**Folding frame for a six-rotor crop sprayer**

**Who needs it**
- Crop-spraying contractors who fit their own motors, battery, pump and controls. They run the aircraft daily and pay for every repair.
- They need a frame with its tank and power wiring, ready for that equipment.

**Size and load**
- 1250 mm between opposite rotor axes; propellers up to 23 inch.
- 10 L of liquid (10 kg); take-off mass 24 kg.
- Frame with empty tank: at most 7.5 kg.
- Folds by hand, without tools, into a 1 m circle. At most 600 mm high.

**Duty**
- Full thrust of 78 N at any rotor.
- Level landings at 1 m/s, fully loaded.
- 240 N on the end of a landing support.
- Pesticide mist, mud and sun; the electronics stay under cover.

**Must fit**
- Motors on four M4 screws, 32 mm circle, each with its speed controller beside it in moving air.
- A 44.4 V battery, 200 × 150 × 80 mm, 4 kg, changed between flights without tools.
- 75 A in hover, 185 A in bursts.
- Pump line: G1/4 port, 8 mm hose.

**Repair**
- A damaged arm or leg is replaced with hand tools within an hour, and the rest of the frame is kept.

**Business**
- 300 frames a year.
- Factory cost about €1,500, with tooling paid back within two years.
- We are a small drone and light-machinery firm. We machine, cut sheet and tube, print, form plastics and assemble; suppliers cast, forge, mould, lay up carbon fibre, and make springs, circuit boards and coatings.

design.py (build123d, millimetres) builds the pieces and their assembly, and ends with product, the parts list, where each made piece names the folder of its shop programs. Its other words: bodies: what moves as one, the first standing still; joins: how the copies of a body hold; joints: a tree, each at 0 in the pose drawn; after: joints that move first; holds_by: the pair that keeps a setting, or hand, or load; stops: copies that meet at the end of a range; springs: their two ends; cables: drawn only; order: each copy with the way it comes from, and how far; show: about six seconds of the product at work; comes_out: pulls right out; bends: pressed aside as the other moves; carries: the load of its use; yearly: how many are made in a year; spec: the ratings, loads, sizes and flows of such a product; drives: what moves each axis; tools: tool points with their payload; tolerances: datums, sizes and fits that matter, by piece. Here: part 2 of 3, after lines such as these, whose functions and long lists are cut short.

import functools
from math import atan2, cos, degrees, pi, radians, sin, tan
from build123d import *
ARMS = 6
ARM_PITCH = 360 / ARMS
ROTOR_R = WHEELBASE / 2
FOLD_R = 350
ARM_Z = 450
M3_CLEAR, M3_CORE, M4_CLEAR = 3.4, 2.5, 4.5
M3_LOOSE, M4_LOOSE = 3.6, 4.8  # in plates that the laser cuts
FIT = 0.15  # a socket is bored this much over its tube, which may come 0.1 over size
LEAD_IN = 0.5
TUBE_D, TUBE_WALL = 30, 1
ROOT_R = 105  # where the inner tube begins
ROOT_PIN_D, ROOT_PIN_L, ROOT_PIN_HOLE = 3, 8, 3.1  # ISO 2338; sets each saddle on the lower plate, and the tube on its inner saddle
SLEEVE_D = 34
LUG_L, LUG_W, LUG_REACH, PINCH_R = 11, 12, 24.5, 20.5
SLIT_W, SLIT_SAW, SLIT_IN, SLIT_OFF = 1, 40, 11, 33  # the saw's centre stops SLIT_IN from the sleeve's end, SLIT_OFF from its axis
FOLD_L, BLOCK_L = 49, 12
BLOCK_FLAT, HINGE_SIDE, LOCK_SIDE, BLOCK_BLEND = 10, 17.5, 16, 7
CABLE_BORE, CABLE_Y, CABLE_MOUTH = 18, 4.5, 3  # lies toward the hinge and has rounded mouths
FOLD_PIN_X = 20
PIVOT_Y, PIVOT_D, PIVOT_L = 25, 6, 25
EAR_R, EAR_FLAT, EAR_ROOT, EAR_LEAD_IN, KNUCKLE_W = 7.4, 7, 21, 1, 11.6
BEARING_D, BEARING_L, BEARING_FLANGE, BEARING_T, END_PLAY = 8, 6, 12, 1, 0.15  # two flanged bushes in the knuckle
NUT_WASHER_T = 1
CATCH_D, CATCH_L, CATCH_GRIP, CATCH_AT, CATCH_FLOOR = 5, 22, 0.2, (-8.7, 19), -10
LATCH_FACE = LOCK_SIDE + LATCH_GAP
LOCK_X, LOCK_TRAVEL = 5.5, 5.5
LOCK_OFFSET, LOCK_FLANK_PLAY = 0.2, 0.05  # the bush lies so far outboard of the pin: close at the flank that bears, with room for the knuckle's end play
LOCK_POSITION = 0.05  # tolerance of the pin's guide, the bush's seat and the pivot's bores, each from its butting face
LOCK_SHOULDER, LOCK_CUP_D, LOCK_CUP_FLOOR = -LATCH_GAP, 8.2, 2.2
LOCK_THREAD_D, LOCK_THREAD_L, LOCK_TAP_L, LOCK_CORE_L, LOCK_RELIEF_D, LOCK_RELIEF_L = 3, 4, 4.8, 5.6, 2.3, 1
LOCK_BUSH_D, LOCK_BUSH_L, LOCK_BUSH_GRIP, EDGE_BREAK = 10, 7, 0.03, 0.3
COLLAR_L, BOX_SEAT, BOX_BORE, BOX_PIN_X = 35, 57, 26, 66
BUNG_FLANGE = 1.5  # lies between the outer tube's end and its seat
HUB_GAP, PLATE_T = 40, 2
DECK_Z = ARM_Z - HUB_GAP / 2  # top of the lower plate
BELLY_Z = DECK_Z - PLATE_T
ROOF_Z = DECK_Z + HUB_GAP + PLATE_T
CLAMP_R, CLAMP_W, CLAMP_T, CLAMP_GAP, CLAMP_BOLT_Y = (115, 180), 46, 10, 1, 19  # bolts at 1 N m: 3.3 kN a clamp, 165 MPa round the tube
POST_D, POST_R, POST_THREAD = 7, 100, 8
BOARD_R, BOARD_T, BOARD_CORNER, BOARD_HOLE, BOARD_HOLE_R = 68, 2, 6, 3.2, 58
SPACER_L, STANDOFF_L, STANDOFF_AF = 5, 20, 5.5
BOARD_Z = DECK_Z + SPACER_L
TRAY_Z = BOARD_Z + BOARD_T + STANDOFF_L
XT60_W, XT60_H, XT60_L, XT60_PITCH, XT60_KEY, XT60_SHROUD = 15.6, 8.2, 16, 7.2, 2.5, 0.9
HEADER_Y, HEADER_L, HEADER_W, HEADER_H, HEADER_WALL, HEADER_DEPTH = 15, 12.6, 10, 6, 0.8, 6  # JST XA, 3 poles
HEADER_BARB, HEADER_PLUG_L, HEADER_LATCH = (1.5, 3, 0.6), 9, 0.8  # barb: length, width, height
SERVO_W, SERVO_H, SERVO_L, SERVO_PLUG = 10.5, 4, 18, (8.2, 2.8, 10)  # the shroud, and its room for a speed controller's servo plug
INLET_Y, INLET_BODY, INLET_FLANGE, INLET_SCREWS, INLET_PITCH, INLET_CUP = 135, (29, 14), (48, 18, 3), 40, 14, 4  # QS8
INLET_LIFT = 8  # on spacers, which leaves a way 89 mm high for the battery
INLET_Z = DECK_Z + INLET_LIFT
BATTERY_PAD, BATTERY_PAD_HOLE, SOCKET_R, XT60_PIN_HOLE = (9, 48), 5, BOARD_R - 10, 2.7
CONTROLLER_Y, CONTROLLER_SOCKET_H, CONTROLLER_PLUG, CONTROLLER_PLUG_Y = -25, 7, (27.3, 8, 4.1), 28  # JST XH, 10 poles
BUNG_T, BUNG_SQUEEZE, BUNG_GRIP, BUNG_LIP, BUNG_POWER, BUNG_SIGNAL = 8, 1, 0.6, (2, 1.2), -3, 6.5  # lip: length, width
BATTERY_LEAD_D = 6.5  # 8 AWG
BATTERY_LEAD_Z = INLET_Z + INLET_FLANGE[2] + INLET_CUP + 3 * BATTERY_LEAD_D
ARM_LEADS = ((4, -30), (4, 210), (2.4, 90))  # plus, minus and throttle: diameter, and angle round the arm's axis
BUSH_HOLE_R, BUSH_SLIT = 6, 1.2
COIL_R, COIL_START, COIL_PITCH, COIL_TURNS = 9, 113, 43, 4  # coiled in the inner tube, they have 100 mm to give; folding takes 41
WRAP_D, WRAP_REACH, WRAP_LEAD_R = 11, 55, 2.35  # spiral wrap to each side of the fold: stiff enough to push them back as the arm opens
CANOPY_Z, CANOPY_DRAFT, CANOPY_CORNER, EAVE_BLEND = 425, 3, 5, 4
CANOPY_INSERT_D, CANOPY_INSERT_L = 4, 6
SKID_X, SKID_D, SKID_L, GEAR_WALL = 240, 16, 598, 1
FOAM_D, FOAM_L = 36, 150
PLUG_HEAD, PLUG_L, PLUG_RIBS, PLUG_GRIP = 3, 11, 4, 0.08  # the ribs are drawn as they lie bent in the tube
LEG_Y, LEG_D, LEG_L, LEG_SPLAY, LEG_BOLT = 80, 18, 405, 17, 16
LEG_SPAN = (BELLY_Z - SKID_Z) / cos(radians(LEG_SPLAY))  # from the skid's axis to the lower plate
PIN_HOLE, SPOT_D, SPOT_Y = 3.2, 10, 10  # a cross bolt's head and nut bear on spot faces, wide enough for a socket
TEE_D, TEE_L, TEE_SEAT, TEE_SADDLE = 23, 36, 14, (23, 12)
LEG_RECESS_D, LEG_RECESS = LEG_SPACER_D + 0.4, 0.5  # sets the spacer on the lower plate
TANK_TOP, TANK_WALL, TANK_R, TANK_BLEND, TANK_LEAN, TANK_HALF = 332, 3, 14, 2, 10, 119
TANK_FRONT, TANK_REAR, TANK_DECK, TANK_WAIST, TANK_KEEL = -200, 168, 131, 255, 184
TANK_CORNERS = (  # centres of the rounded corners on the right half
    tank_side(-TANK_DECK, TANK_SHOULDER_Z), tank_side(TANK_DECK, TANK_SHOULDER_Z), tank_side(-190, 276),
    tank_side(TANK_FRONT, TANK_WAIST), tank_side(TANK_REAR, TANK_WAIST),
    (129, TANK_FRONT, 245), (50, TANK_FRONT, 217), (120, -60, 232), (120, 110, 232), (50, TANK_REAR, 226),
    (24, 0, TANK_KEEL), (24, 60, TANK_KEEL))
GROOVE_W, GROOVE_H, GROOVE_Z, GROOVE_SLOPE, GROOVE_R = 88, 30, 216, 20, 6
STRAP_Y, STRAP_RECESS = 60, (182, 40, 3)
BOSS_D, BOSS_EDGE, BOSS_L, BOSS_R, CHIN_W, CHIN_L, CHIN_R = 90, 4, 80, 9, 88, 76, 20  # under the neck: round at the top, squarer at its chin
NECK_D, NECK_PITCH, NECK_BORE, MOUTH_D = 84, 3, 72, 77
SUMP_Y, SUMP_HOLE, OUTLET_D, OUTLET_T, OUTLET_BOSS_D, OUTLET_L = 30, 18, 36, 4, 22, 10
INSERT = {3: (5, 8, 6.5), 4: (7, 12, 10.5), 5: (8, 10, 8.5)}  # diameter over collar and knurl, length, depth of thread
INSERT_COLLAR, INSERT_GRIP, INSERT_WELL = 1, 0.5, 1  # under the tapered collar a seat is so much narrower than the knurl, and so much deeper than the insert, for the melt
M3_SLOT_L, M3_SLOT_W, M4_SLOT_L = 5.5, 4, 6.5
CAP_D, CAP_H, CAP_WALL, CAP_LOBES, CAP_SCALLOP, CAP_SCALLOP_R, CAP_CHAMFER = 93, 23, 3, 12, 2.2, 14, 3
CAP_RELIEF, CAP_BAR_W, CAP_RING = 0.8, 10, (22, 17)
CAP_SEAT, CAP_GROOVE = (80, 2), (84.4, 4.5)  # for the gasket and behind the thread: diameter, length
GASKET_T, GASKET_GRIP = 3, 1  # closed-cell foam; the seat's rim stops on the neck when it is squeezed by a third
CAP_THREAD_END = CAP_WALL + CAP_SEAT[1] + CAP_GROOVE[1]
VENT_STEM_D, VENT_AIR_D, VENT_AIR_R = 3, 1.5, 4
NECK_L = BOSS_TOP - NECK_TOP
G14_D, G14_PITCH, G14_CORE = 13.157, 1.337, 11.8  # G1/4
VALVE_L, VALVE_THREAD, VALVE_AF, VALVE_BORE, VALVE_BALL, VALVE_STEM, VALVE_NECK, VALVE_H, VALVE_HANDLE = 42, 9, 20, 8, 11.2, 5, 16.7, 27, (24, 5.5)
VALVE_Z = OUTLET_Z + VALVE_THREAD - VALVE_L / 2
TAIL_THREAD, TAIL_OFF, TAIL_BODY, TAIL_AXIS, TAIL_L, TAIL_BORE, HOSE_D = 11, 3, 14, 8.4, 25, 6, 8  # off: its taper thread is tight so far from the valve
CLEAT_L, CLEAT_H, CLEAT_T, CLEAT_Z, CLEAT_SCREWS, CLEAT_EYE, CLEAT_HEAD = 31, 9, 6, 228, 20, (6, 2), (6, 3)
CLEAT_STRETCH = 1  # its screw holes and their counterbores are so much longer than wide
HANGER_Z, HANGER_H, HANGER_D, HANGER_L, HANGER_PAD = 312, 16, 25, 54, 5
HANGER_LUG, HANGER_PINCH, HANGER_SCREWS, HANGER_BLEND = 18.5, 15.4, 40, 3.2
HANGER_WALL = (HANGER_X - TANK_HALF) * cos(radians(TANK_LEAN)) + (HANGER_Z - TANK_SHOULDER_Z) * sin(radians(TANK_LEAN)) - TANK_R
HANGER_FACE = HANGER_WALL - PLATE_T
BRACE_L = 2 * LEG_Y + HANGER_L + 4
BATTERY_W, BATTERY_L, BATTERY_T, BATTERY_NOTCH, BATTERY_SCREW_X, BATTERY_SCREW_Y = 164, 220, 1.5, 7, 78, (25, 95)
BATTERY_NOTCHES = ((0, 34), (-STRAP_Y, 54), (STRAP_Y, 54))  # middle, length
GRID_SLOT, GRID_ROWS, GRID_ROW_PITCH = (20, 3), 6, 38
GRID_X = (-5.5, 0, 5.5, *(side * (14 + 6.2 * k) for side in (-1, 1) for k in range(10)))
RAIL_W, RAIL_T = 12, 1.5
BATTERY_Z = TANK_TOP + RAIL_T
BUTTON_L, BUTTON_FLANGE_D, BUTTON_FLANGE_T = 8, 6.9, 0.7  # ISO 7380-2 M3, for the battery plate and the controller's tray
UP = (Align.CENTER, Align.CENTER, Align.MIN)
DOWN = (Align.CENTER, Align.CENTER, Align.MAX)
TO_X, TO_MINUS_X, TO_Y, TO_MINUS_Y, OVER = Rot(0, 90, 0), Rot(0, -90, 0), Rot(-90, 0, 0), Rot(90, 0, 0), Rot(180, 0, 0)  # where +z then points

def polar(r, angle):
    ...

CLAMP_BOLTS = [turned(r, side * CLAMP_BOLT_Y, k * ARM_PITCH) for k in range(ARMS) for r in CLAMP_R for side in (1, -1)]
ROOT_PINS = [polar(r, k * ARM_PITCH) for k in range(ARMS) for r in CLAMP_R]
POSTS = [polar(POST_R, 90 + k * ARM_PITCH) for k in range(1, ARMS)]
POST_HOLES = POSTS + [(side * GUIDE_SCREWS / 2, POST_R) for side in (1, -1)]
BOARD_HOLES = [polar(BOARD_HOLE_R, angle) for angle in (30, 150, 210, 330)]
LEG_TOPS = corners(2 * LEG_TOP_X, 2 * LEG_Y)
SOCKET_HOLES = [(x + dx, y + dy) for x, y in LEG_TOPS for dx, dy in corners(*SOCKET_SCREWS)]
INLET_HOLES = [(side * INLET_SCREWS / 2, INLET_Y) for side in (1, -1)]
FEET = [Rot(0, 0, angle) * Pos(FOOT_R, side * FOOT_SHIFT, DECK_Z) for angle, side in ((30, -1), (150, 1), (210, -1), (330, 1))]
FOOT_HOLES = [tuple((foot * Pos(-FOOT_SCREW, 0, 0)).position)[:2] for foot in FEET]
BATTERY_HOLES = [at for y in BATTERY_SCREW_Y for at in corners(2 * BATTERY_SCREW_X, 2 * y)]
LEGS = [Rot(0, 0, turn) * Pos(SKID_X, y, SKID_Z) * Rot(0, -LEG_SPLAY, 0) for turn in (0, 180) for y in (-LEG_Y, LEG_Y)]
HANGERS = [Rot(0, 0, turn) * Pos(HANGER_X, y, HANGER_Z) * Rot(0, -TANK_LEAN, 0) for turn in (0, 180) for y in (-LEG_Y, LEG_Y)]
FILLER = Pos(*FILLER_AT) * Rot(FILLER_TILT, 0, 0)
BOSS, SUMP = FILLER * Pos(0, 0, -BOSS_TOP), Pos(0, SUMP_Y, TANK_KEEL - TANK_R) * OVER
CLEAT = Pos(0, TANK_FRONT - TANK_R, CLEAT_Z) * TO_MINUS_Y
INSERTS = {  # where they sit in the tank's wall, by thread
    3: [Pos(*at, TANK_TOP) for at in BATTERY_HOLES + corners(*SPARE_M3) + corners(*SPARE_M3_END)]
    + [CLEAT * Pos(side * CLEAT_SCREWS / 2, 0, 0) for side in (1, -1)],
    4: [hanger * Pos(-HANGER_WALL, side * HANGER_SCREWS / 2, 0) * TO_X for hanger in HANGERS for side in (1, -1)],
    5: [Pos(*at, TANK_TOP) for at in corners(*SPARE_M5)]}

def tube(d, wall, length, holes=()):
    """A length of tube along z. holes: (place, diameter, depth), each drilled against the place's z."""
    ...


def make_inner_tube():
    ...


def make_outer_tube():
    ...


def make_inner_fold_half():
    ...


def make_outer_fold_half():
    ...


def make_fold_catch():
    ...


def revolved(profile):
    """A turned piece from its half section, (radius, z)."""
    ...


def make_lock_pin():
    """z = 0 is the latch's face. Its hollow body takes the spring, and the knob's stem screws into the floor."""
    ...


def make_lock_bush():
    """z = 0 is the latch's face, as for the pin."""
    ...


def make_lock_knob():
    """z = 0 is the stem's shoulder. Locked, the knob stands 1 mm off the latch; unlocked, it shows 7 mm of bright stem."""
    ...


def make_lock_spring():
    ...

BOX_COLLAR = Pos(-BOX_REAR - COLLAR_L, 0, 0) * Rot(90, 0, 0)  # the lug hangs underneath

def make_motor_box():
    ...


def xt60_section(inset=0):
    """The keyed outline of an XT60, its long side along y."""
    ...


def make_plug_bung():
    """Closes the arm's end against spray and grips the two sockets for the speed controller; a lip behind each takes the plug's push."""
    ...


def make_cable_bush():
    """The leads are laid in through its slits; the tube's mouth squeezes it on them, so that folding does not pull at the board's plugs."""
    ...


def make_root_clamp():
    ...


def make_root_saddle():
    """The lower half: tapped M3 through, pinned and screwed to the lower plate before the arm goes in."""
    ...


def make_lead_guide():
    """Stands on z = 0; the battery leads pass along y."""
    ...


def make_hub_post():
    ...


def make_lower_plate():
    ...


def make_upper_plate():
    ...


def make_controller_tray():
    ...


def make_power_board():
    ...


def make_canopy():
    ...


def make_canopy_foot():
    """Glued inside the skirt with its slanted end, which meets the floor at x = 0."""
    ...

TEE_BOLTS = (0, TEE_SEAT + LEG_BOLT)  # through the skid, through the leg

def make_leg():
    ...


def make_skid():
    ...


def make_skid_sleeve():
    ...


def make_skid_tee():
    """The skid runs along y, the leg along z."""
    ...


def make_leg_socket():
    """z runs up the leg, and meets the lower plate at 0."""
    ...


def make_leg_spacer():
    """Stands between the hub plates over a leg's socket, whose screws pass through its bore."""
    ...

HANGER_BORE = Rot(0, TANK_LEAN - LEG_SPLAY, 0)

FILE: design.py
def make_tank_hanger():
    """Its pad, toward -x, lies along the tank's side; the leg passes through at a slant."""
    with BuildPart() as part:
        with BuildSketch() as plan:
            Circle(HANGER_D / 2)
            Rectangle(HANGER_LUG, LUG_W, align=(Align.MIN, Align.CENTER))
            with Locations((-HANGER_FACE, 0)):
                Rectangle(HANGER_PAD, HANGER_L, align=(Align.MIN, Align.CENTER))
            fillet([v for v in plan.vertices() if abs(Vector(v).length - HANGER_D / 2) < 0.01 and abs(v.Y) > 1], HANGER_BLEND)
        extrude(amount=HANGER_H / 2, both=True)
        with Locations(HANGER_BORE):
            Cylinder((LEG_D + FIT) / 2, 2 * HANGER_H, mode=Mode.SUBTRACT)
        Box(HANGER_LUG, SLIT_W, HANGER_H, align=(Align.MIN, Align.CENTER, Align.CENTER), mode=Mode.SUBTRACT)
        with Locations(Pos(HANGER_PINCH, 0, 0) * TO_Y):
            Cylinder(M3_CLEAR / 2, LUG_W, align=UP, mode=Mode.SUBTRACT)
            Cylinder(3 / 2, LUG_W, align=DOWN, mode=Mode.SUBTRACT)  # M3
        with BuildSketch(Plane.YZ.offset(-HANGER_FACE)):
            with GridLocations(HANGER_SCREWS, 0, 2, 1):
                SlotOverall(M4_SLOT_L, M4_CLEAR)
        extrude(amount=HANGER_PAD, mode=Mode.SUBTRACT)
    return part.part


BRACE_HOLES = [(y + side * HANGER_SCREWS / 2, 0) for y in (-LEG_Y, LEG_Y) for side in (1, -1)]


def make_side_brace():
    with BuildPart() as part:
        with BuildSketch():
            RectangleRounded(BRACE_L, HANGER_H, 4)
            with Locations(*BRACE_HOLES):
                SlotOverall(M4_SLOT_L, M4_LOOSE, mode=Mode.SUBTRACT)
        extrude(amount=PLATE_T)
    return part.part


# ======== Tank

def insert_seat(thread, inset):
    """An insert's room under the tank's face at z = 0; with the wall round it, its boss."""
    d, length, _ = INSERT[thread]
    with BuildPart() as part:
        with Locations((0, 0, 1)):
            Cylinder((d - INSERT_GRIP) / 2 + inset, length + INSERT_WELL + inset + 1, align=DOWN)
        Cone((d - INSERT_GRIP) / 2, d / 2, INSERT_COLLAR, align=DOWN)
        if inset:
            fillet(part.edges().sort_by(Axis.Z)[0], inset)
    return part.part


@functools.cache
def tank_body(inset):
    """The closed tank as a solid, set in by inset: 0 is the mould's cavity, TANK_WALL the room inside."""
    length, width, depth = STRAP_RECESS
    with BuildPart() as boss:
        with BuildSketch(Plane(BOSS).offset(-inset)):
            Circle(BOSS_D / 2 - inset)
        with BuildSketch(Plane(FILLER).offset(inset - BOSS_L)):
            RectangleRounded(CHIN_W - 2 * inset, CHIN_L - 2 * inset, CHIN_R - inset)
        loft(ruled=True)
        for end, radius in ((0, BOSS_R), (-1, BOSS_EDGE)):
            fillet(boss.faces().filter_by(GeomType.PLANE).sort_by(Axis.Z)[end].edges(), radius - inset)
    with BuildPart() as part:
        ConvexPolyhedron([(side * x, y, z) for x, y, z in TANK_CORNERS for side in (1, -1)], align=None)
        offset(amount=TANK_R - inset, kind=Kind.ARC)
        add(boss.part)
        fillet(part.edges(Select.NEW), TANK_BLEND + inset)
        with BuildSketch(Plane(Pos(0, TANK_FRONT - TANK_R, GROOVE_Z) * Rot(90 - GROOVE_SLOPE, 0, 0))) as groove:  # under the chin
            Trapezoid(GROOVE_W + 2 * GROOVE_H, GROOVE_H, 45, align=(Align.CENTER, Align.MAX))
            fillet(groove.vertices().group_by(Axis.Y)[-1], GROOVE_R)
            offset(amount=inset)
        extrude(amount=-TANK_FRONT, both=True, mode=Mode.SUBTRACT)
        for y in (-STRAP_Y, STRAP_Y):  # room for the battery's straps under the plate
            for z, grow in ((TANK_TOP - inset - depth, 0.2 * inset), (TANK_TOP - inset + depth, 0.2 * inset + 4 * depth)):
                with BuildSketch(Plane.XY.offset(z)):
                    with Locations((0, y)):
                        RectangleRounded(length - 4 * depth + 2 * grow, width - 4 * depth + 2 * grow, 4 + grow)
            loft(ruled=True, mode=Mode.SUBTRACT)
        for thread, places in INSERTS.items():
            with Locations(*places):
                add(insert_seat(thread, inset), mode=Mode.SUBTRACT)
            if inset:
                fillet(part.edges(Select.NEW), TANK_BLEND / 2)
    return part.part


TANK_HOLES = [(BOSS, MOUTH_D), (SUMP, SUMP_HOLE)]


def make_tank():
    with BuildPart() as part:
        add(tank_body(0))
        add(tank_body(TANK_WALL), mode=Mode.SUBTRACT)
        for place, d in TANK_HOLES:
            with Locations(place):
                Cylinder(d / 2, 4 * TANK_WALL, mode=Mode.SUBTRACT)
    return part.part


def make_filler_neck():
    """Threaded M84 x 3 outside and open at its full bore; its spigot is spun into the tank's mouth, whose face lies at z = 0."""
    rim, spigot, bore = NECK_D / 2, MOUTH_D / 2, NECK_BORE / 2
    return revolved([(bore, -TANK_WALL), (spigot - LEAD_IN, -TANK_WALL), (spigot, LEAD_IN - TANK_WALL), (spigot, 0), (rim, 0), (rim, NECK_L - 2 * LEAD_IN),
                     (rim - 2 * LEAD_IN, NECK_L), (bore, NECK_L)])


def make_filler_cap():
    """z = 0 is its top; the gasket is pressed into the seat behind the thread's groove."""
    rim, draft, seat, groove, ledge = CAP_D / 2, CAP_H * tan(radians(1)), CAP_SEAT[0] / 2, CAP_GROOVE[0] / 2, CAP_WALL + CAP_SEAT[1]
    with BuildPart() as part:
        add(revolved([(0, 0), (0, -CAP_WALL), (seat, -CAP_WALL), (seat, -ledge), (groove, -ledge), (groove, -CAP_THREAD_END), (NECK_D / 2, -CAP_THREAD_END),
                      (NECK_D / 2, LEAD_IN - CAP_H), (NECK_D / 2 + LEAD_IN, -CAP_H), (rim, -CAP_H), (rim - draft, -CAP_CHAMFER), (rim - draft - CAP_CHAMFER, 0)]))
        with Locations((0, 0, -CAP_H)):
            with PolarLocations(rim - CAP_SCALLOP + CAP_SCALLOP_R + draft, CAP_LOBES, 180 / CAP_LOBES):
                Cone(CAP_SCALLOP_R, CAP_SCALLOP_R + draft, CAP_H, align=UP, mode=Mode.SUBTRACT)
        with BuildSketch():  # the cross and the ring
            for angle in (0, 90):
                Rectangle(CAP_D - 4 * CAP_CHAMFER, CAP_BAR_W, rotation=angle)
            Circle(CAP_RING[0] / 2)
            Circle(CAP_RING[1] / 2, mode=Mode.SUBTRACT)
        extrude(amount=CAP_RELIEF)
        Cylinder(VENT_STEM_D / 2, CAP_WALL, align=DOWN, mode=Mode.SUBTRACT)
        with PolarLocations(VENT_AIR_R, 2):
            Cylinder(VENT_AIR_D / 2, CAP_WALL, align=DOWN, mode=Mode.SUBTRACT)
    return part.part


def flat_ring(outside, inside, thickness):
    return tube(outside, (outside - inside) / 2, thickness)


def make_filler_gasket():
    return flat_ring(CAP_SEAT[0] + GASKET_GRIP, NECK_BORE - 4, GASKET_T)


def make_outlet_flange():
    """Spun into the sump's hole until it welds; carries the G1/4 port on a boss that keeps the valve's handle clear."""
    port, spigot, rim, boss = G14_D / 2, SUMP_HOLE / 2, OUTLET_D / 2, OUTLET_BOSS_D / 2
    return revolved([(port, -TANK_WALL), (spigot - LEAD_IN, -TANK_WALL), (spigot, LEAD_IN - TANK_WALL), (spigot, 0), (rim, 0), (rim, OUTLET_T),
                     (boss, OUTLET_T), (boss, OUTLET_L), (port, OUTLET_L)])


def make_battery_rail():
    with BuildPart() as part:
        with BuildSketch():
            RectangleRounded(RAIL_W, BATTERY_L, 2.5)
            with Locations(*[(0, side * y) for y in BATTERY_SCREW_Y for side in (1, -1)]):
                SlotOverall(M3_SLOT_L, M3_SLOT_W, rotation=90, mode=Mode.SUBTRACT)
        extrude(amount=RAIL_T)
    return part.part


def make_battery_plate():
    with BuildPart() as part:
        with BuildSketch() as plan:
            Rectangle(BATTERY_W, BATTERY_L)
            for y, length in BATTERY_NOTCHES:
                with Locations((BATTERY_W / 2, y), (-BATTERY_W / 2, y)):
                    Rectangle(2 * BATTERY_NOTCH, length, mode=Mode.SUBTRACT)
            fillet(plan.vertices(), 2.5)
            with Locations(*[(x, (row - (GRID_ROWS - 1) / 2) * GRID_ROW_PITCH) for x in GRID_X for row in range(GRID_ROWS)]):
                SlotOverall(*GRID_SLOT, rotation=90, mode=Mode.SUBTRACT)
            with Locations(*[Pos(x, y) * Rot(0, 0, degrees(atan2(y, x))) for x, y in BATTERY_HOLES]):
                SlotOverall(M3_SLOT_L, M3_SLOT_W, mode=Mode.SUBTRACT)
        extrude(amount=BATTERY_T)
    return part.part


def make_tether_cleat():
    """an eye for a cord that the buyer may tie to the cap."""
    with BuildPart() as part:
        with BuildSketch():
            RectangleRounded(CLEAT_L, CLEAT_H, 1.5)
        extrude(amount=CLEAT_T)
        Box(CLEAT_EYE[0], CLEAT_H, CLEAT_EYE[1], align=UP, mode=Mode.SUBTRACT)
        for width, depth in (CLEAT_HEAD, (M3_CLEAR, CLEAT_T)):
            with BuildSketch(Plane.XY.offset(CLEAT_T)):
                with GridLocations(CLEAT_SCREWS, 0, 2, 1):
                    SlotOverall(width + CLEAT_STRETCH, width)
            extrude(amount=-depth, mode=Mode.SUBTRACT)
    return part.part


# ======== Bought parts

def socket_screw(d, length, head_d, head_h, key, button=False):
    with BuildPart() as part:
        Cylinder(head_d / 2, head_h, align=UP)
        if button:
            fillet(part.edges().sort_by(Axis.Z)[-1], 0.8 * head_h)
        else:
            chamfer(part.edges().sort_by(Axis.Z)[-1], 0.1 * head_h)
        Cylinder(d / 2, length, align=DOWN)
        chamfer(part.edges().sort_by(Axis.Z)[0], 0.12 * d)
        with BuildSketch(Plane.XY.offset(head_h)):
            RegularPolygon(key / 2, 6, major_radius=False)
        extrude(amount=-0.55 * head_h, mode=Mode.SUBTRACT)
    return part.part


def make_cap_screw(d, length):
    return socket_screw(d, length, *{2: (3.8, 2, 1.5), 3: (5.5, 3, 2.5), 4: (7, 4, 3)}[d])  # ISO 4762


def make_button_screw():
    """ISO 7380-2 M3; its flange bridges a slot."""
    with BuildPart() as part:
        Cylinder(BUTTON_FLANGE_D / 2, BUTTON_FLANGE_T, align=UP)
        add(socket_screw(3, BUTTON_L, 5.2, 1.65, 2, button=True))
    return part.part


def make_pivot_screw():
    """ISO 7379, 6 x 25 with M5; the shoulder ends at z = 0."""
    with BuildPart() as part:
        with Locations((0, 0, PIVOT_L)):
            add(socket_screw(PIVOT_D - 0.03, PIVOT_L, 10, 4.5, 3))
        Cylinder(3.86 / 2, 2.4, align=DOWN)
        with Locations((0, 0, -2.4)):
            Cylinder(5 / 2, 9.5 - 2.4, align=DOWN)
    return part.part


def make_locknut(d):
    flats, hexagon, height = {3: (5.5, 2.4, 4), 5: (8, 4.7, 6.2)}[d]  # ISO 7040
    with BuildPart() as part:
        with BuildSketch():
            RegularPolygon(flats / 2, 6, major_radius=False)
        extrude(amount=hexagon)
        Cylinder(0.46 * flats, height, align=UP)
        Cylinder(d / 2, height, align=UP, mode=Mode.SUBTRACT)
    return part.part


def make_standoff():
    with BuildPart() as part:
        Cylinder(0.59 * STANDOFF_AF, STANDOFF_L, align=UP)
        chamfer(part.edges().filter_by(GeomType.CIRCLE), 0.08 * STANDOFF_AF)
        with BuildSketch():
            RegularPolygon(STANDOFF_AF / 2, 6, major_radius=False, rotation=30)
            Circle(3 / 2, mode=Mode.SUBTRACT)
        extrude(amount=STANDOFF_L, mode=Mode.INTERSECT)
    return part.part


def make_canopy_insert():
    return revolved([(3 / 2, 0), (CANOPY_INSERT_D / 2, 0), (CANOPY_INSERT_D / 2, -CANOPY_INSERT_L), (3 / 2, -CANOPY_INSERT_L)])


def make_tank_insert(d):
    """Its face lies on z = 0. The grooved knurl that melts into the seat's wall is as wide as the collar, and is drawn at its root"""
    outside, length, depth = INSERT[d]
    collar, root = outside / 2, (outside - INSERT_GRIP) / 2
    return revolved([(0, -length), (root, -length), (root, -INSERT_COLLAR), (collar, 0), (d / 2, 0), (d / 2, -depth), (0, -depth)])


def make_pivot_bush():
    """ISO 3547 F, 6 x 8 x 6; its flange lies on z = 0."""
    bore, body, end = PIVOT_D / 2, BEARING_D / 2, BEARING_T - BEARING_L
    return revolved([(bore, end), (body - LEAD_IN, end), (body, end + LEAD_IN), (body, 0), (BEARING_FLANGE / 2, 0), (BEARING_FLANGE / 2, BEARING_T), (bore, BEARING_T)])


def make_root_pin():
    with BuildPart() as part:
        Cylinder(ROOT_PIN_D / 2, ROOT_PIN_L, align=UP)
        chamfer(part.edges().filter_by(GeomType.CIRCLE), EDGE_BREAK)
    return part.part


def make_skid_plug():
    """Ribbed; the tube ends at z = 0."""
    rim, rib = SKID_D / 2, SKID_D / 2 - GEAR_WALL + PLUG_GRIP / 2
    core, hollow = rib - 1.2, rib - 2.4
    ribs = [at for k in range(PLUG_RIBS, 0, -1) for z in [-PLUG_L * k / 4.6] for at in ((core, z), (rib, z), (rib, z + 0.9), (core, z + 0.9))]
    return revolved([(0, PLUG_HEAD), (0, 0), (hollow, 0), (hollow, -PLUG_L), (core, -PLUG_L), *ribs, (core, 0), (rim, 0), (rim, PLUG_HEAD - 1), (rim - 1, PLUG_HEAD)])


def make_vent_valve():
    """An umbrella under the cap's air holes, with a stem and a bead on top."""
    stem = VENT_STEM_D / 2
    return revolved([(0, 1.5), (0, -CAP_WALL - 1.5), (3, -CAP_WALL - 1.3), (6, -CAP_WALL - 0.4), (6, -CAP_WALL), (stem, -CAP_WALL), (stem, 0), (stem + 0.5, 0), (1, 1.5)])


def make_xt60_socket():
    """Female: a base from z = 0 and a keyed nose with two contact bores."""
    with BuildPart() as part:
        extrude(xt60_section(), amount=XT60_L / 2)
        extrude(xt60_section(XT60_SHROUD), amount=XT60_L - 0.5)
        with Locations(*[(0, side * XT60_PITCH / 2, XT60_L / 2) for side in (1, -1)]):
            Cylinder(1.75, XT60_L / 2, align=UP, mode=Mode.SUBTRACT)
    return part.part


def make_xt60_plug():
    """Male: its shroud opens at z = 0."""
    with BuildPart() as part:
        extrude(xt60_section(), amount=XT60_L)
        extrude(xt60_section(XT60_SHROUD), amount=XT60_L / 2, mode=Mode.SUBTRACT)
        with Locations(*[(0, side * XT60_PITCH / 2, 1) for side in (1, -1)]):
            Cylinder(1.75, XT60_L / 2, align=UP)
    return part.part


def signal_nose(length):
    """The keyed nose of a JST XA plug, from the header's floor along +x."""
    with BuildPart() as part:
        with BuildSketch(Plane.YZ.offset(-HEADER_DEPTH)) as section:
            with Locations((0, HEADER_H / 2)):
                Rectangle(HEADER_W - 2 * HEADER_WALL, HEADER_H - 2 * HEADER_WALL)
            chamfer(section.vertices().group_by(Axis.Y)[0], 1)
        extrude(amount=length)
        with Locations(*[Pos(-HEADER_DEPTH, y, HEADER_H / 2) * TO_X for y in (-2.5, 0, 2.5)]):
            Cylinder(0.4, HEADER_DEPTH - 2, align=UP, mode=Mode.SUBTRACT)
    return part.part


def make_signal_header():
    """Stands on z = 0 and opens toward +x at x = 0; the barb on its roof takes the plug's latch."""
    length, width, height = HEADER_BARB
    with BuildPart() as part:
        Box(HEADER_L, HEADER_W, HEADER_H, align=(Align.MAX, Align.CENTER, Align.MIN))
        add(signal_nose(HEADER_DEPTH), mode=Mode.SUBTRACT)
        with BuildSketch(Plane.XZ):
            Polygon((-length, HEADER_H), (-2 * length, HEADER_H + height), (-2 * length, HEADER_H), align=None)
        extrude(amount=width / 2, both=True)
    return part.part


def make_signal_plug():
    """Drawn as it sits in its header, its latch hooked behind the barb."""
    length, width, height = HEADER_BARB
    end, under, hook = HEADER_PLUG_L - HEADER_DEPTH, HEADER_H + height + 0.1, -2 * length - 0.1
    with BuildPart() as part:
        add(signal_nose(HEADER_PLUG_L))
        with BuildSketch(Plane.XZ):
            Polygon((end - 1, HEADER_H / 2), (end, HEADER_H / 2), (end, under + HEADER_LATCH), (hook - length, under + HEADER_LATCH), (hook - length, under),
                    (hook, HEADER_H + 0.1), (hook, under), (end - 1, under), align=None)
        extrude(amount=width / 2, both=True)
    return part.part


def make_servo_socket():
    """Male: three pins in a keyed shroud that opens at the top."""
    width, height, depth = SERVO_PLUG
    with BuildPart() as part:
        Box(SERVO_H, SERVO_W, SERVO_L, align=UP)
        with BuildSketch(Plane.XY.offset(SERVO_L)) as room:
            Rectangle(height, width)
            chamfer(room.vertices().group_by(Axis.X)[0], 0.5)
        extrude(amount=-depth, mode=Mode.SUBTRACT)
        with Locations((0, 0, SERVO_L - depth)):
            with GridLocations(0, 2.54, 1, 3):
                Cylinder(0.4, 6, align=UP)
    return part.part


def make_controller_plug():
    """Its wires enter from -y; two ribs on top key it."""
    width, length, height = CONTROLLER_PLUG
    with BuildPart() as part:
        Box(width, length, height, align=UP)
        with Locations(*[(side * (width / 2 - 3), 0, height) for side in (1, -1)]):
            Box(1, length, 0.8, align=UP)
    return part.part

def make_battery_inlet():
    """Its flange lies on z = 0, its shroud opens downward, its solder cups stand up."""
    with BuildPart() as part:
        with BuildSketch():
            RectangleRounded(*INLET_FLANGE[:2], 4)
            with GridLocations(INLET_SCREWS, 0, 2, 1):
                Circle(M3_CLEAR / 2, mode=Mode.SUBTRACT)
        extrude(amount=INLET_FLANGE[2])
        with BuildSketch():
            RectangleRounded(*INLET_BODY, 2)
            RectangleRounded(INLET_BODY[0] - 2.4, INLET_BODY[1] - 2.4, 1, mode=Mode.SUBTRACT)
        extrude(amount=-14)
        with GridLocations(INLET_PITCH, 0, 2, 1):
            Cylinder(4, 11, align=DOWN)
            Cylinder(3.5, INLET_FLANGE[2] + INLET_CUP, align=UP)
    return part.part


def make_valve_body():
    """The pipe's axis is x, the male end toward -x, the stem along z."""
    with BuildPart() as part:
        with Locations(TO_X):
            Cylinder(G14_D / 2, VALVE_L)
        with BuildSketch(Plane.YZ.offset(VALVE_THREAD - VALVE_L / 2)):
            RegularPolygon(VALVE_AF / 2, 6, major_radius=False)
        extrude(amount=VALVE_L - VALVE_THREAD)
        Cylinder(VALVE_STEM / 2 + 2.5, VALVE_NECK, align=UP)
        with Locations(TO_X):
            Cylinder(VALVE_BORE / 2, VALVE_L, mode=Mode.SUBTRACT)
        with Locations(Pos(VALVE_L / 2, 0, 0) * TO_X):
            Cylinder(G14_D / 2, VALVE_THREAD, align=DOWN, mode=Mode.SUBTRACT)
        Sphere(VALVE_BALL / 2 + 0.15, mode=Mode.SUBTRACT)
        Cylinder(VALVE_STEM / 2 + 0.1, VALVE_H, align=UP, mode=Mode.SUBTRACT)
    return part.part


def make_valve_handle():
    """Ball, stem and T handle; its bore lies along the handle."""
    with BuildPart() as part:
        Sphere(VALVE_BALL / 2)
        Cylinder(VALVE_STEM / 2, VALVE_H, align=UP)
        with Locations(TO_X):
            Cylinder(VALVE_BORE / 2, VALVE_L, mode=Mode.SUBTRACT)
        with BuildSketch(Plane.XY.offset(VALVE_H)):
            Circle(VALVE_STEM / 2 + 2.5)
            SlotOverall(*VALVE_HANDLE)
        extrude(amount=VALVE_NECK + 0.3 - VALVE_H)
    return part.part


def make_hose_tail():
    """A brass elbow: its thread points down from z = 0, its barbs along +x."""
    with BuildPart() as part:
        Cylinder(G14_D / 2, TAIL_THREAD, align=DOWN)
        Box(TAIL_BODY, TAIL_BODY, 1.1 * TAIL_BODY, align=UP)
        with Locations(Pos(0, 0, TAIL_AXIS) * TO_X):
            Cylinder(HOSE_D / 2, TAIL_L, align=UP)
            with Locations(*[(0, 0, TAIL_L - 3.6 * k) for k in (1, 2, 3, 4)]):
                Cone(HOSE_D / 2 + 0.5, HOSE_D / 2, 3.6, align=UP)
            Cylinder(TAIL_BORE / 2, TAIL_L, align=UP, mode=Mode.SUBTRACT)
        with Locations((0, 0, TAIL_AXIS + TAIL_BORE / 2 + 0.2)):
            Cylinder(TAIL_BORE / 2 + 0.2, TAIL_L, align=DOWN, mode=Mode.SUBTRACT)
    return part.part


# ======== Places

ROOTS = [Pos(0, 0, ARM_Z) * Rot(0, 0, k * ARM_PITCH) for k in range(ARMS)]
FOLDS = [root * Pos(FOLD_R, 0, 0) for root in ROOTS]
BOXES = [root * Pos(ROTOR_R, 0, 0) for root in ROOTS]
LOCKS = [fold * Pos(LOCK_X, -LATCH_FACE, 0) * TO_MINUS_Y for fold in FOLDS]
PIVOTS = [fold * Pos(0, PIVOT_Y, 0) for fold in FOLDS]
BUNGS = [box * Pos(-BOX_SEAT - BUNG_T, 0, 0) * TO_X for box in BOXES]
OUTLETS = [Rot(0, 0, k * ARM_PITCH) * Pos(BOARD_R, 0, BOARD_Z + BOARD_T) for k in range(ARMS)]
SKIDS = [LEGS[k] * Pos(0, LEG_Y, 0) for k in (0, 2)]
SKID_ENDS = [skid * turn * Pos(0, 0, SKID_L / 2) for skid in SKIDS for turn in (TO_MINUS_Y, TO_Y)]
LEG_BOLTS = [leg * Pos(0, 0, TEE_BOLTS[1]) * TO_X for leg in LEGS] + [leg * Pos(0, 0, TEE_SEAT + LEG_L - LEG_BOLT) * (TO_Y if k % 2 else TO_MINUS_Y) for k, leg in enumerate(LEGS)]
SKID_BOLTS = [leg * TO_X for leg in LEGS]
VALVE = Pos(0, SUMP_Y, VALVE_Z) * TO_X
TAIL = Pos(0, SUMP_Y, VALVE_Z - VALVE_L / 2 - TAIL_OFF) * OVER * Rot(0, 0, -90)
CLAMPS = [root * Pos(r, 0, 0) for root in ROOTS for r in CLAMP_R]
ROOT_PIN_Z = [ARM_Z - TUBE_D / 2 + side * TUBE_WALL - ROOT_PIN_L for side in (1, -1)] * ARMS  # the inner one ends flush with the tube's bore, the outer one short of the tube

if __name__ == "__main__":
    inner_tube, outer_tube, inner_half, outer_half, motor_box = make_inner_tube(), make_outer_tube(), make_inner_fold_half(), make_outer_fold_half(), make_motor_box()
    lock_pin, lock_bush, lock_knob, lock_spring, catch = make_lock_pin(), make_lock_bush(), make_lock_knob(), make_lock_spring(), make_fold_catch()
    bung, bush, pivot_bush = make_plug_bung(), make_cable_bush(), make_pivot_bush()
    saddle, clamp, root_pin, post, foot = make_root_saddle(), make_root_clamp(), make_root_pin(), make_hub_post(), make_canopy_foot()
    leg, skid, foam, tee, leg_socket, skid_plug = make_leg(), make_skid(), make_skid_sleeve(), make_skid_tee(), make_leg_socket(), make_skid_plug()
    leg_spacer, hanger, brace, rail = make_leg_spacer(), make_tank_hanger(), make_side_brace(), make_battery_rail()
    m3 = {length: make_cap_screw(3, length) for length in (8, 12, 16, 20, 25, 30, 50)}
    button = make_button_screw()
    m2, m4, pivot_screw, nut_m3, nut_m5 = make_cap_screw(2, 3), make_cap_screw(4, 16), make_pivot_screw(), make_locknut(3), make_locknut(5)
    nut_washer, spacer, inlet_spacer, standoff = flat_ring(10, 5.3, NUT_WASHER_T), flat_ring(6, BOARD_HOLE, SPACER_L), flat_ring(6, BOARD_HOLE, INLET_LIFT), make_standoff()
    insert, tank_insert = make_canopy_insert(), {d: make_tank_insert(d) for d in INSERT}
    xt60_socket, xt60_plug, header, signal_plug, servo_socket = make_xt60_socket(), make_xt60_plug(), make_signal_header(), make_signal_plug(), make_servo_socket()
    assembly = Compound(children=[
        Pos(0, 0, BELLY_Z) * make_lower_plate(),  # Lower plate-1
        Pos(0, 0, DECK_Z + HUB_GAP) * make_upper_plate(),  # Upper plate-1
        *[place * Rot(90, 90, 0) * saddle for place in CLAMPS],  # Root saddle
        *[Pos(*at, z) * root_pin for at, z in zip(ROOT_PINS, ROOT_PIN_Z)],  # Root pin
        *[Pos(*at, BELLY_Z) * OVER * m3[8] for at in CLAMP_BOLTS],  # Saddle screw
        *[place * OVER * Rot(90, 90, 0) * clamp for place in CLAMPS],  # Root clamp
        *[Pos(*at, ROOF_Z) * m3[30] for at in CLAMP_BOLTS],  # Clamp bolt
        Pos(0, POST_R, DECK_Z) * make_lead_guide(),  # Lead guide-1
        *[Pos(*at, DECK_Z) * post for at in POSTS],  # Hub post
        *[Pos(*at, z) * turn * m3[8] for z, turn in ((BELLY_Z, OVER), (ROOF_Z, Rot())) for at in POST_HOLES],  # Post screw
        Pos(0, 0, CANOPY_Z) * make_canopy(),  # Canopy-1
        *[place * foot for place in FEET],  # Canopy foot
        *[Pos(*at, DECK_Z + CANOPY_INSERT_L) * insert for at in FOOT_HOLES],  # Canopy insert
        *[Pos(*at, BELLY_Z) * OVER * m3[8] for at in FOOT_HOLES],  # Canopy screw
        Pos(0, 0, BOARD_Z) * make_power_board(),  # Power board-1
        *[Pos(*at, DECK_Z) * spacer for at in BOARD_HOLES],  # Board spacer
        *[Pos(*at, BOARD_Z + BOARD_T) * standoff for at in BOARD_HOLES],  # Standoff
        *[Pos(*at, BELLY_Z) * OVER * m3[16] for at in BOARD_HOLES],  # Board screw
        Pos(0, 0, TRAY_Z) * make_controller_tray(),  # Controller tray-1
        *[Pos(*at, TRAY_Z + PLATE_T) * button for at in BOARD_HOLES],  # Tray screw
        Pos(0, CONTROLLER_PLUG_Y, TRAY_Z + PLATE_T) * make_controller_plug(),  # Controller plug-1
        Pos(0, INLET_Y, INLET_Z) * make_battery_inlet(),  # Battery inlet-1
        *[Pos(*at, DECK_Z) * inlet_spacer for at in INLET_HOLES],  # Inlet spacer
        *[Pos(*at, BELLY_Z) * OVER * m3[20] for at in INLET_HOLES],  # Inlet screw
        *[Pos(*at, INLET_Z + INLET_FLANGE[2]) * nut_m3 for at in INLET_HOLES],  # Inlet nut
        *[place * Pos(-XT60_L / 2, 0, XT60_H / 2) * TO_X * xt60_socket for place in OUTLETS],  # Board socket
        *[place * Pos(0, 0, XT60_H / 2) * TO_X * xt60_plug for place in OUTLETS],  # Power plug
        *[place * Pos(0, HEADER_Y, 0) * header for place in OUTLETS],  # Signal header
        *[place * Pos(0, HEADER_Y, 0) * signal_plug for place in OUTLETS],  # Signal plug
        *[root * Pos(ROOT_R, 0, 0) * TO_X * inner_tube for root in ROOTS],  # Inner tube
        *[root * Pos(ROOT_R + BUNG_T - BUNG_FLANGE, 0, 0) * TO_MINUS_X * bush for root in ROOTS],  # Cable bush
        *[fold * inner_half for fold in FOLDS],  # Inner fold half
        *[fold * outer_half for fold in FOLDS],  # Outer fold half
        *[pivot * Pos(0, 0, -PIVOT_L / 2) * pivot_screw for pivot in PIVOTS],  # Pivot screw
        *[pivot * Pos(0, 0, -PIVOT_L / 2) * OVER * nut_washer for pivot in PIVOTS],  # Nut washer
        *[pivot * Pos(0, 0, -PIVOT_L / 2 - NUT_WASHER_T) * OVER * nut_m5 for pivot in PIVOTS],  # Pivot nut
        *[pivot * turn * Pos(0, 0, KNUCKLE_W / 2) * pivot_bush for turn in (OVER, Rot()) for pivot in PIVOTS],  # Pivot bush
        *[fold * Pos(*CATCH_AT, CATCH_FLOOR) * catch for fold in FOLDS],  # Fold catch
        *[lock * lock_pin for lock in LOCKS],  # Lock pin
        *[lock * Pos(LOCK_OFFSET, 0, 0) * lock_bush for lock in LOCKS],  # Lock bush
        *[lock * Pos(0, 0, LOCK_CUP_FLOOR) * lock_spring for lock in LOCKS],  # Lock spring
        *[lock * Pos(0, 0, LOCK_CUP_FLOOR) * lock_knob for lock in LOCKS],  # Lock knob
        *[fold * Pos(BLOCK_L, 0, 0) * TO_X * outer_tube for fold in FOLDS],  # Outer tube
        *[box * motor_box for box in BOXES],  # Motor box
        *[fold * Pos(side * (FOLD_L - LUG_L / 2), -PINCH_R, LUG_W / 2) * m3[12] for side in (-1, 1) for fold in FOLDS],  # Pinch screw
        *[box * BOX_COLLAR * Pos(LUG_L / 2, -PINCH_R, LUG_W / 2) * m3[12] for box in BOXES],  # Pinch screw
        *[fold * Pos(side * FOLD_PIN_X, -SLEEVE_D / 2, 0) * TO_MINUS_Y * m2 for side in (-1, 1) for fold in FOLDS],  # Clocking screw
        *[box * Pos(-BOX_PIN_X, 0, -SLEEVE_D / 2) * OVER * m2 for box in BOXES],  # Clocking screw
        *[place * bung for place in BUNGS],  # Plug bung
        *[place * Pos(-BUNG_POWER, 0, BUNG_LIP[0]) * xt60_socket for place in BUNGS],  # Arm socket
        *[place * Pos(-BUNG_SIGNAL, 0, BUNG_LIP[0]) * servo_socket for place in BUNGS],  # Arm signal socket
        *[place * Pos(0, 0, LEG_SPAN) * leg_socket for place in LEGS],  # Leg socket
        *[Pos(*at, DECK_Z - LEG_RECESS) * leg_spacer for at in LEG_TOPS],  # Leg spacer
        *[Pos(*at, ROOF_Z) * m3[50] for at in SOCKET_HOLES],  # Socket screw
        *[place * Pos(0, 0, TEE_SEAT) * leg for place in LEGS],  # Leg
        *[place * tee for place in LEGS],  # Skid tee
        *[place * Pos(0, 0, SPOT_Y) * m3[25] for place in LEG_BOLTS],  # Leg bolt
        *[place * OVER * Pos(0, 0, SPOT_Y) * nut_m3 for place in LEG_BOLTS],  # Leg nut
        *[place * TO_Y * Pos(0, 0, -SKID_L / 2) * skid for place in SKIDS],  # Skid
        *[place * Pos(0, 0, SPOT_Y) * m3[25] for place in SKID_BOLTS],  # Skid bolt
        *[place * OVER * Pos(0, 0, SPOT_Y) * nut_m3 for place in SKID_BOLTS],  # Skid nut
        *[end * Pos(0, 0, PLUG_HEAD - FOAM_L) * foam for end in SKID_ENDS],  # Skid sleeve
        *[end * skid_plug for end in SKID_ENDS],  # Skid plug
        *[place * hanger for place in HANGERS],  # Tank hanger
        *[place * Pos(HANGER_PINCH, LUG_W / 2, 0) * TO_Y * m3[12] for place in HANGERS],  # Hanger pinch screw
        *[HANGERS[k] * Pos(-HANGER_FACE, LEG_Y, 0) * TO_MINUS_X * Rot(0, 0, 90) * brace for k in (0, 2)],  # Side brace
        *[place * Pos(0, 0, HANGER_WALL - HANGER_FACE + HANGER_PAD) * m4 for place in INSERTS[4]],  # Hanger screw
        Location() * make_tank(),  # Tank-1
        *[place * tank_insert[3] for place in INSERTS[3]],  # Tank insert M3
        *[place * tank_insert[4] for place in INSERTS[4]],  # Tank insert M4
        *[place * tank_insert[5] for place in INSERTS[5]],  # Tank insert M5
        *[Pos(side * BATTERY_SCREW_X, 0, TANK_TOP) * rail for side in (1, -1)],  # Battery rail
        Pos(0, 0, BATTERY_Z) * make_battery_plate(),  # Battery plate-1
        *[Pos(*at, BATTERY_Z + BATTERY_T) * button for at in BATTERY_HOLES],  # Battery plate screw
        CLEAT * make_tether_cleat(),  # Tether cleat-1
        *[place * Pos(0, 0, CLEAT_T - CLEAT_HEAD[1]) * m3[8] for place in INSERTS[3][-2:]],  # Cleat screw
        FILLER * make_filler_cap(),  # Filler cap-1
        FILLER * Pos(0, 0, -CAP_WALL - GASKET_T) * make_filler_gasket(),  # Filler gasket-1
        FILLER * make_vent_valve(),  # Vent valve-1
        BOSS * make_filler_neck(),  # Filler neck-1
        SUMP * make_outlet_flange(),  # Outlet flange-1
        VALVE * make_valve_body(),  # Valve body-1
        VALVE * Rot(0, 0, -90) * make_valve_handle(),  # Valve handle-1
        TAIL * make_hose_tail(),  # Hose tail-1
    ])


# ======== The product

ALUMINIUM, STRONG_ALUMINIUM, LAMINATE, BLACK = "aluminium 6061-T6", "aluminium 7075-T6", "phenolic laminate", "#1c1c1e anodised"
LOCK_STEEL = "stainless steel 420"
EACH = range(1, ARMS + 1)
UPWARD, DOWNWARD = [0, 0, 1], [0, 0, -1]


def point(place, x=0, y=0, z=0):
    return [round(v, 3) for v in (place * Pos(x, y, z)).position]


def way(place, x=0, y=0, z=0):
    return [round(v, 6) for v in (place * Pos(x, y, z)).position - place.position]


def copies(name, *numbers):
    return [f"{name}-{n}" for n in numbers]


def first(name, count):
    return copies(name, *range(1, count + 1))


def put(names, side=None, travel=30, **more):
    step = {"put": [names] if isinstance(names, str) else names, **more}
    return {**step, "from": side, "travel": travel} if side else step


def made(name, material, finish, **more):
    return {name: {"folder": name.lower().replace(" ", "_"), "material": material, "finish": finish, **more}}


def thread(male, d, pitch, start, end):
    return {"male": male, "d": d, "pitch": pitch, "from": list(start), "to": list(end)}


def screws(size, *names, finish="blackened steel", **more):
    return {name: {"bought": size, "material": "stainless steel 304", "finish": finish, **more} for name in names}


def plug(name, bought, grams):
    return {name: {"bought": bought, "material": "PA6", "finish": "black plastic", "grams": grams}}


def fold_bores(*points):
    """The bores of a fold half that set the lock's play, held from the butting face."""
    return {"datums": [[0, -BLOCK_FLAT, BLOCK_FLAT]], "features": [{"at": at, "size": "H7", "position": LOCK_POSITION} for at in points]}


def arm_steps(n):
    fold, box, lock = FOLDS[n - 1], BOXES[n - 1], LOCKS[n - 1]
    out, back, hinge_side, lock_side = way(fold, x=1), way(fold, x=-1), way(fold, y=1), way(fold, y=-1)
    pulled = way(lock, z=LOCK_TRAVEL)
    return [
        {"group": f"bung {n}", "steps": [put(f"Plug bung-{n}"), put([f"Arm socket-{n}", f"Arm signal socket-{n}"], out)]},
        {"group": f"knuckle {n}", "steps": [
            put(f"Outer fold half-{n}"), put(f"Pivot bush-{n}", DOWNWARD), put(f"Pivot bush-{n + ARMS}", UPWARD), put(f"Lock bush-{n}", lock_side)]},
        {"group": f"arm {n}", "steps": [
            put(f"Inner fold half-{n}"), put(f"Fold catch-{n}", UPWARD),
            put(f"Lock spring-{n}", hinge_side, 80), put(f"Lock pin-{n}", hinge_side, 80), put(f"Lock knob-{n}", lock_side),
            put(f"@knuckle {n}", out, aside={f"Lock pin-{n}": pulled, f"Lock knob-{n}": pulled}),
            put(f"Pivot screw-{n}", UPWARD, 50), put(f"Nut washer-{n}", DOWNWARD), put(f"Pivot nut-{n}", DOWNWARD),
            put(f"Inner tube-{n}", back, 50), put(f"Cable bush-{n}", back), put(f"Outer tube-{n}", out, 50), put(f"@bung {n}", out), put(f"Motor box-{n}", out, 50),
            put(copies("Clocking screw", n, n + ARMS), lock_side), put(f"Clocking screw-{n + 2 * ARMS}", DOWNWARD),
            put(copies("Pinch screw", n, n + ARMS), UPWARD), put(f"Pinch screw-{n + 2 * ARMS}", way(box * BOX_COLLAR, z=1))]}]


def gear_group(n):
    pair, skid = (2 * n - 1, 2 * n), SKIDS[n - 1]
    ends = {k: way(SKID_ENDS[k - 1], z=1) for k in pair}
    return {"group": f"gear {n}", "steps": [
        put(f"Skid-{n}"), *[put(f"Skid tee-{k}", ends[k], 250) for k in pair], put(copies("Leg", *pair), way(skid, z=1), 40),
        put(copies("Skid bolt", *pair) + copies("Leg bolt", *pair), way(skid, x=1), 40), put(copies("Skid nut", *pair) + copies("Leg nut", *pair), way(skid, x=-1)),
        *[put(f"Skid sleeve-{k}", ends[k], 160) for k in pair], *[put(f"Skid plug-{k}", ends[k]) for k in pair]]}


def leg_bolt_steps(n):
    return [step for k in (2 * n + 3, 2 * n + 4) for step in (put(f"Leg bolt-{k}", way(LEG_BOLTS[k - 1], z=1), 40), put(f"Leg nut-{k}", way(LEG_BOLTS[k - 1], z=-1)))]


def hanger_steps(n):
    """The hangers are screwed to the tank on the bench, set in their slots to the legs' spacing by a two-pin gauge; on the splayed legs they then find their own height."""
    outward = way(HANGERS[2 * n - 1], x=1)
    return [put(f"Side brace-{n}", outward), put(copies("Tank hanger", 2 * n - 1, 2 * n), outward), put(copies("Hanger screw", *range(4 * n - 3, 4 * n + 1)), outward)]


def arm_cables(n):
    """From the board's outlet through the bush, a coil in the inner tube and the wrap at the fold to the sockets in the bung."""
    root, outlet, bung, arm = ROOTS[n - 1], OUTLETS[n - 1], BUNGS[n - 1], f"arm {n}"
    out, quarters = way(root, x=1), 4 * COIL_TURNS
    ends = [(colour, point(outlet, XT60_L, y, XT60_H / 2), point(bung, -BUNG_POWER, y, BUNG_LIP[0])) for colour, y in (("red rubber", XT60_PITCH / 2), ("black rubber", -XT60_PITCH / 2))]
    ends.append(("white rubber", point(outlet, HEADER_PLUG_L - HEADER_DEPTH, HEADER_Y, HEADER_H / 2), point(bung, -BUNG_SIGNAL, 0, BUNG_LIP[0])))
    fold = [("frame", FOLD_R - WRAP_REACH), ("frame", FOLD_R - BLOCK_L), (arm, FOLD_R + BLOCK_L), (arm, FOLD_R + WRAP_REACH)]
    cables = [{"d": WRAP_D, "finish": "black plastic", "through": [[body, point(root, r, CABLE_Y), out] for body, r in fold]}]
    for (d, angle), (colour, start, end) in zip(ARM_LEADS, ends):
        bush = [["frame", point(root, r, *polar(BUSH_HOLE_R, angle)), out] for r in (ROOT_R - BUNG_FLANGE, COIL_START)]
        coil = [["frame", point(root, COIL_START + k * COIL_PITCH / 4, *polar(COIL_R, angle + 90 * k)),
                 way(root, *Vector(COIL_PITCH, *polar(2 * pi * COIL_R, angle + 90 * (k + 1))).normalized())] for k in range(1, quarters)]
        y, z = polar(WRAP_LEAD_R, angle)
        wrap = [[body, point(root, r, CABLE_Y + y, z), out] for body, r in fold]
        cables.append({"d": d, "finish": colour, "through": [["frame", start, out], *bush, *coil, *wrap, [arm, end, out]]})
    return cables


def battery_lead(side, colour):
    x, bend = side * BATTERY_PAD[0], 3 * BATTERY_LEAD_D
    return {"d": BATTERY_LEAD_D, "finish": colour, "through": [
        ["frame", [side * INLET_PITCH / 2, INLET_Y, BATTERY_LEAD_Z - bend], UPWARD],
        *[["frame", [x, y, BATTERY_LEAD_Z], [0, -1, 0]] for y in (INLET_Y - bend, POST_R, BATTERY_PAD[1] + bend)],
        *[["frame", [x, BATTERY_PAD[1], z], DOWNWARD] for z in (BATTERY_LEAD_Z - bend, BOARD_Z + BOARD_T)]]}


# Supply: the buyer's 12-cell lithium pack, 44.4 V (50.4 V full), 65 to 75 A in hover and 185 A in bursts, at the QS8 inlet; unplugging it isolates everything.
#   The pack brings its own protection; as is usual on such aircraft, no fuse lies in the rotors' supply. Two 8 AWG leads run from the inlet through the lead guide to the power board (J1).
#   Rail VBAT: XT60 outlets J11 to J16 for arms 1 to 6, 12.5 A each in hover and 31 A at peak, by 12 AWG pairs to the socket in each motor box; XT30 J3 for a pump, 2 A behind fuse F2.
#   Rail +5V: converter U1 behind fuse F1, 1 A. A ten-core lead takes J2 up to the tray for the buyer's flight controller:
#     pin 1 +5V, 2 ground, 3 arm 3, 4 arm 4, 5 arm 5, 6 arm 6, 7 arm 1, 8 arm 2, 9 ground, 10 the battery's voltage divided by 21.
#   Throttle: latching headers J21 to J26 for arms 1 to 6, by a signal lead to the servo socket in each motor box.
CABLES = [cable for n in EACH for cable in arm_cables(n)] + [battery_lead(1, "red rubber"), battery_lead(-1, "black rubber")] + [
    {"d": 3.5, "finish": "white rubber", "through": [
        ["frame", [0, CONTROLLER_Y, BOARD_Z + BOARD_T + CONTROLLER_SOCKET_H], UPWARD], ["frame", [0, CONTROLLER_Y, TRAY_Z + PLATE_T], UPWARD],
        ["frame", [0, CONTROLLER_Y + 14, TRAY_Z + PLATE_T + 14], [0, 1, 0]],
        ["frame", [0, CONTROLLER_PLUG_Y - CONTROLLER_PLUG[1] / 2, TRAY_Z + PLATE_T + CONTROLLER_PLUG[2] / 2], [0, 1, 0]]]}]

VALVE_NAME = "mini ball valve G1/4, male to female, T handle, 15 bar"

product = {
    "name": "Six-rotor crop sprayer frame, 1250 mm, 10 L",
    "yearly": 300,
    "pieces": {
        **made("Lower plate", STRONG_ALUMINIUM, BLACK), **made("Upper plate", STRONG_ALUMINIUM, BLACK),
        **made("Controller tray", LAMINATE, "black plastic"), **made("Side brace", STRONG_ALUMINIUM, BLACK),
        **made("Battery plate", STRONG_ALUMINIUM, "#2e2e33 anodised"), **made("Battery rail", STRONG_ALUMINIUM, "aluminium"),
        **made("Root saddle", ALUMINIUM, BLACK), **made("Root clamp", ALUMINIUM, BLACK), **made("Hub post", ALUMINIUM, "#a01820 anodised"),
        **made("Lead guide", "acetal (POM)", "black plastic"),
        **made("Canopy", "ASA", "#eef1f5 plastic"), **made("Canopy foot", "ASA", "#eef1f5 plastic"),
        **made("Power board", "FR4", "green plastic"),
        **made("Inner tube", STRONG_ALUMINIUM, BLACK), **made("Outer tube", STRONG_ALUMINIUM, BLACK),
        **made("Inner fold half", ALUMINIUM, BLACK), **made("Outer fold half", ALUMINIUM, BLACK), **made("Motor box", ALUMINIUM, BLACK),
        **made("Lock pin", LOCK_STEEL, "stainless steel", threads=[thread(False, LOCK_THREAD_D, 0.5, (0, 0, LOCK_CUP_FLOOR), (0, 0, LOCK_CUP_FLOOR - LOCK_TAP_L))]),
        **made("Lock knob", ALUMINIUM, "aluminium", threads=[thread(True, LOCK_THREAD_D, 0.5, (0, 0, -LOCK_THREAD_L), (0, 0, -LOCK_RELIEF_L))]),
        **made("Lock bush", LOCK_STEEL, "stainless steel"), **made("Lock spring", "stainless steel 304", "stainless steel"), **made("Fold catch", "TPU", "black rubber"),
        **made("Plug bung", "rubber EPDM", "black rubber"), **made("Cable bush", "rubber EPDM", "black rubber"),
        **made("Leg socket", ALUMINIUM, BLACK), **made("Leg", STRONG_ALUMINIUM, BLACK), **made("Skid", STRONG_ALUMINIUM, BLACK), **made("Skid tee", ALUMINIUM, BLACK),
        **made("Leg spacer", ALUMINIUM, BLACK), **made("Skid sleeve", "foam", "#2a2a2c rubber"), **made("Tank hanger", ALUMINIUM, BLACK),
        **made("Tank", "HDPE", "#dfe1f5 plastic"),
        **made("Filler neck", "HDPE", "#dfe1f5 plastic", threads=[thread(True, NECK_D, NECK_PITCH, (0, 0, NECK_L), (0, 0, 0))]),
        **made("Filler cap", "PP", "black plastic", threads=[thread(False, NECK_D, NECK_PITCH, (0, 0, -CAP_H), (0, 0, -CAP_THREAD_END))]),
        **made("Filler gasket", "foam", "black rubber"),
        **made("Outlet flange", "HDPE", "#dfe1f5 plastic", threads=[thread(False, G14_D, G14_PITCH, (0, 0, OUTLET_L), (0, 0, -TANK_WALL))]),
        **made("Tether cleat", "acetal (POM)", "black plastic"),
        # Screws in metal threads without a locknut, and the lock knobs, take medium thread locker; the pipe threads take PTFE tape. Neither is listed
        **screws("ISO4762 M3x50", "Socket screw"),
        **screws("ISO4762 M3x30", "Clamp bolt"), **screws("ISO4762 M3x25", "Leg bolt", "Skid bolt"), **screws("ISO4762 M3x20", "Inlet screw"),
        **screws("ISO4762 M3x16", "Board screw"), **screws("ISO4762 M3x12", "Pinch screw", "Hanger pinch screw"),
        **screws("ISO4762 M3x8", "Saddle screw", "Post screw", "Canopy screw", "Cleat screw"), **screws("ISO4762 M4x16", "Hanger screw"),
        **screws("ISO4762 M2x3", "Clocking screw"),
        **screws(f"flanged button head screw M3 x {BUTTON_L}, ISO 7380-2, A2", "Tray screw", "Battery plate screw",
                 grams=0.7, threads=[thread(True, 3, 0.5, (0, 0, 0), (0, 0, -BUTTON_L))]),
        **screws("ISO10511 M3", "Inlet nut", "Leg nut", "Skid nut"), **screws("ISO7040 M5", "Pivot nut"), **screws("ISO7089 M5", "Nut washer"),
        **screws(f"ISO2338 {ROOT_PIN_D}x{ROOT_PIN_L}", "Root pin", finish="stainless steel"),
        "Pivot screw": {"bought": "shoulder screw 6 x 25, M5, ISO 7379, 12.9, black zinc flake", "material": "alloy steel 12.9", "finish": "blackened steel", "grams": 9.3,
                        "threads": [thread(True, 5, 0.8, (0, 0, -2.4), (0, 0, -9.5))]},
        "Pivot bush": {"bought": "flanged plain bush 6 x 8 x 6, flange 12, plastic", "material": "filled pa6 with solid lubricant", "finish": "dark grey plastic", "grams": 0.28},
        "Canopy insert": {"bought": f"INSERT M3x{CANOPY_INSERT_L}"},
        "Board spacer": {"bought": "round spacer M3 x 5, bore 3.2, outside 6, nylon", "material": "pa6", "finish": "white plastic", "grams": 0.12},
        "Inlet spacer": {"bought": "round spacer M3 x 8, bore 3.2, outside 6, nylon", "material": "pa6", "finish": "white plastic", "grams": 0.185},
        "Standoff": {"bought": "hexagon standoff M3 x 20, female-female, 5.5 across flats, brass", "material": "brass", "finish": "brass", "grams": 3.52,
                     "threads": [thread(False, 3, 0.5, (0, 0, z), (0, 0, STANDOFF_L / 2)) for z in (0, STANDOFF_L)]},

        **{f"Tank insert M{d}": {"bought": f"heat-set insert M{d} x {INSERT[d][1]}, blind, knurled, outside {INSERT[d][0]}, brass", "material": "brass", "finish": "brass",
                                 "grams": grams, "threads": [thread(False, d, pitch, (0, 0, 0), (0, 0, -INSERT[d][2]))]}
           for d, pitch, grams in ((3, 0.5, 0.9), (4, 0.7, 2.8), (5, 0.8, 2.9))},
        "Skid plug": {"bought": "tube end plug or cap, plug for tube dia. 16 x 1-2", "material": "polyethylene", "finish": "black plastic", "grams": 1},
        "Vent valve": {"bought": "umbrella valve 12 mm, FKM", "material": "rubber FKM", "finish": "black rubber", "grams": 0.2},
        **plug("Battery inlet", "QS8 anti-spark panel plug, 110 A, 200 A in bursts", 20), **plug("Board socket", "XT60PW-F board socket, 60 A", 4),
        **plug("Power plug", "XT60-M cable plug, 60 A", 4), **plug("Arm socket", "XT60-F cable socket, 60 A", 4),
        **plug("Signal header", "JST XA header, 3 poles, side entry, shrouded", 0.5), **plug("Controller plug", "JST XH cable plug, 10 poles, keyed", 0.8),
        **plug("Signal plug", "JST XA cable plug, 3 poles, keyed, latching", 0.4), **plug("Arm signal socket", "servo extension socket, 3 pins, shrouded and keyed", 0.7),
        "Valve body": {"bought": VALVE_NAME, "material": "brass", "finish": "nickel", "grams": 62, "threads": [
            thread(side < 0, G14_D, G14_PITCH, (side * VALVE_L / 2, 0, 0), (side * (VALVE_L / 2 - VALVE_THREAD), 0, 0)) for side in (-1, 1)]},
        "Valve handle": {"bought": VALVE_NAME, "material": "aluminium", "finish": "blue paint", "grams": 7},
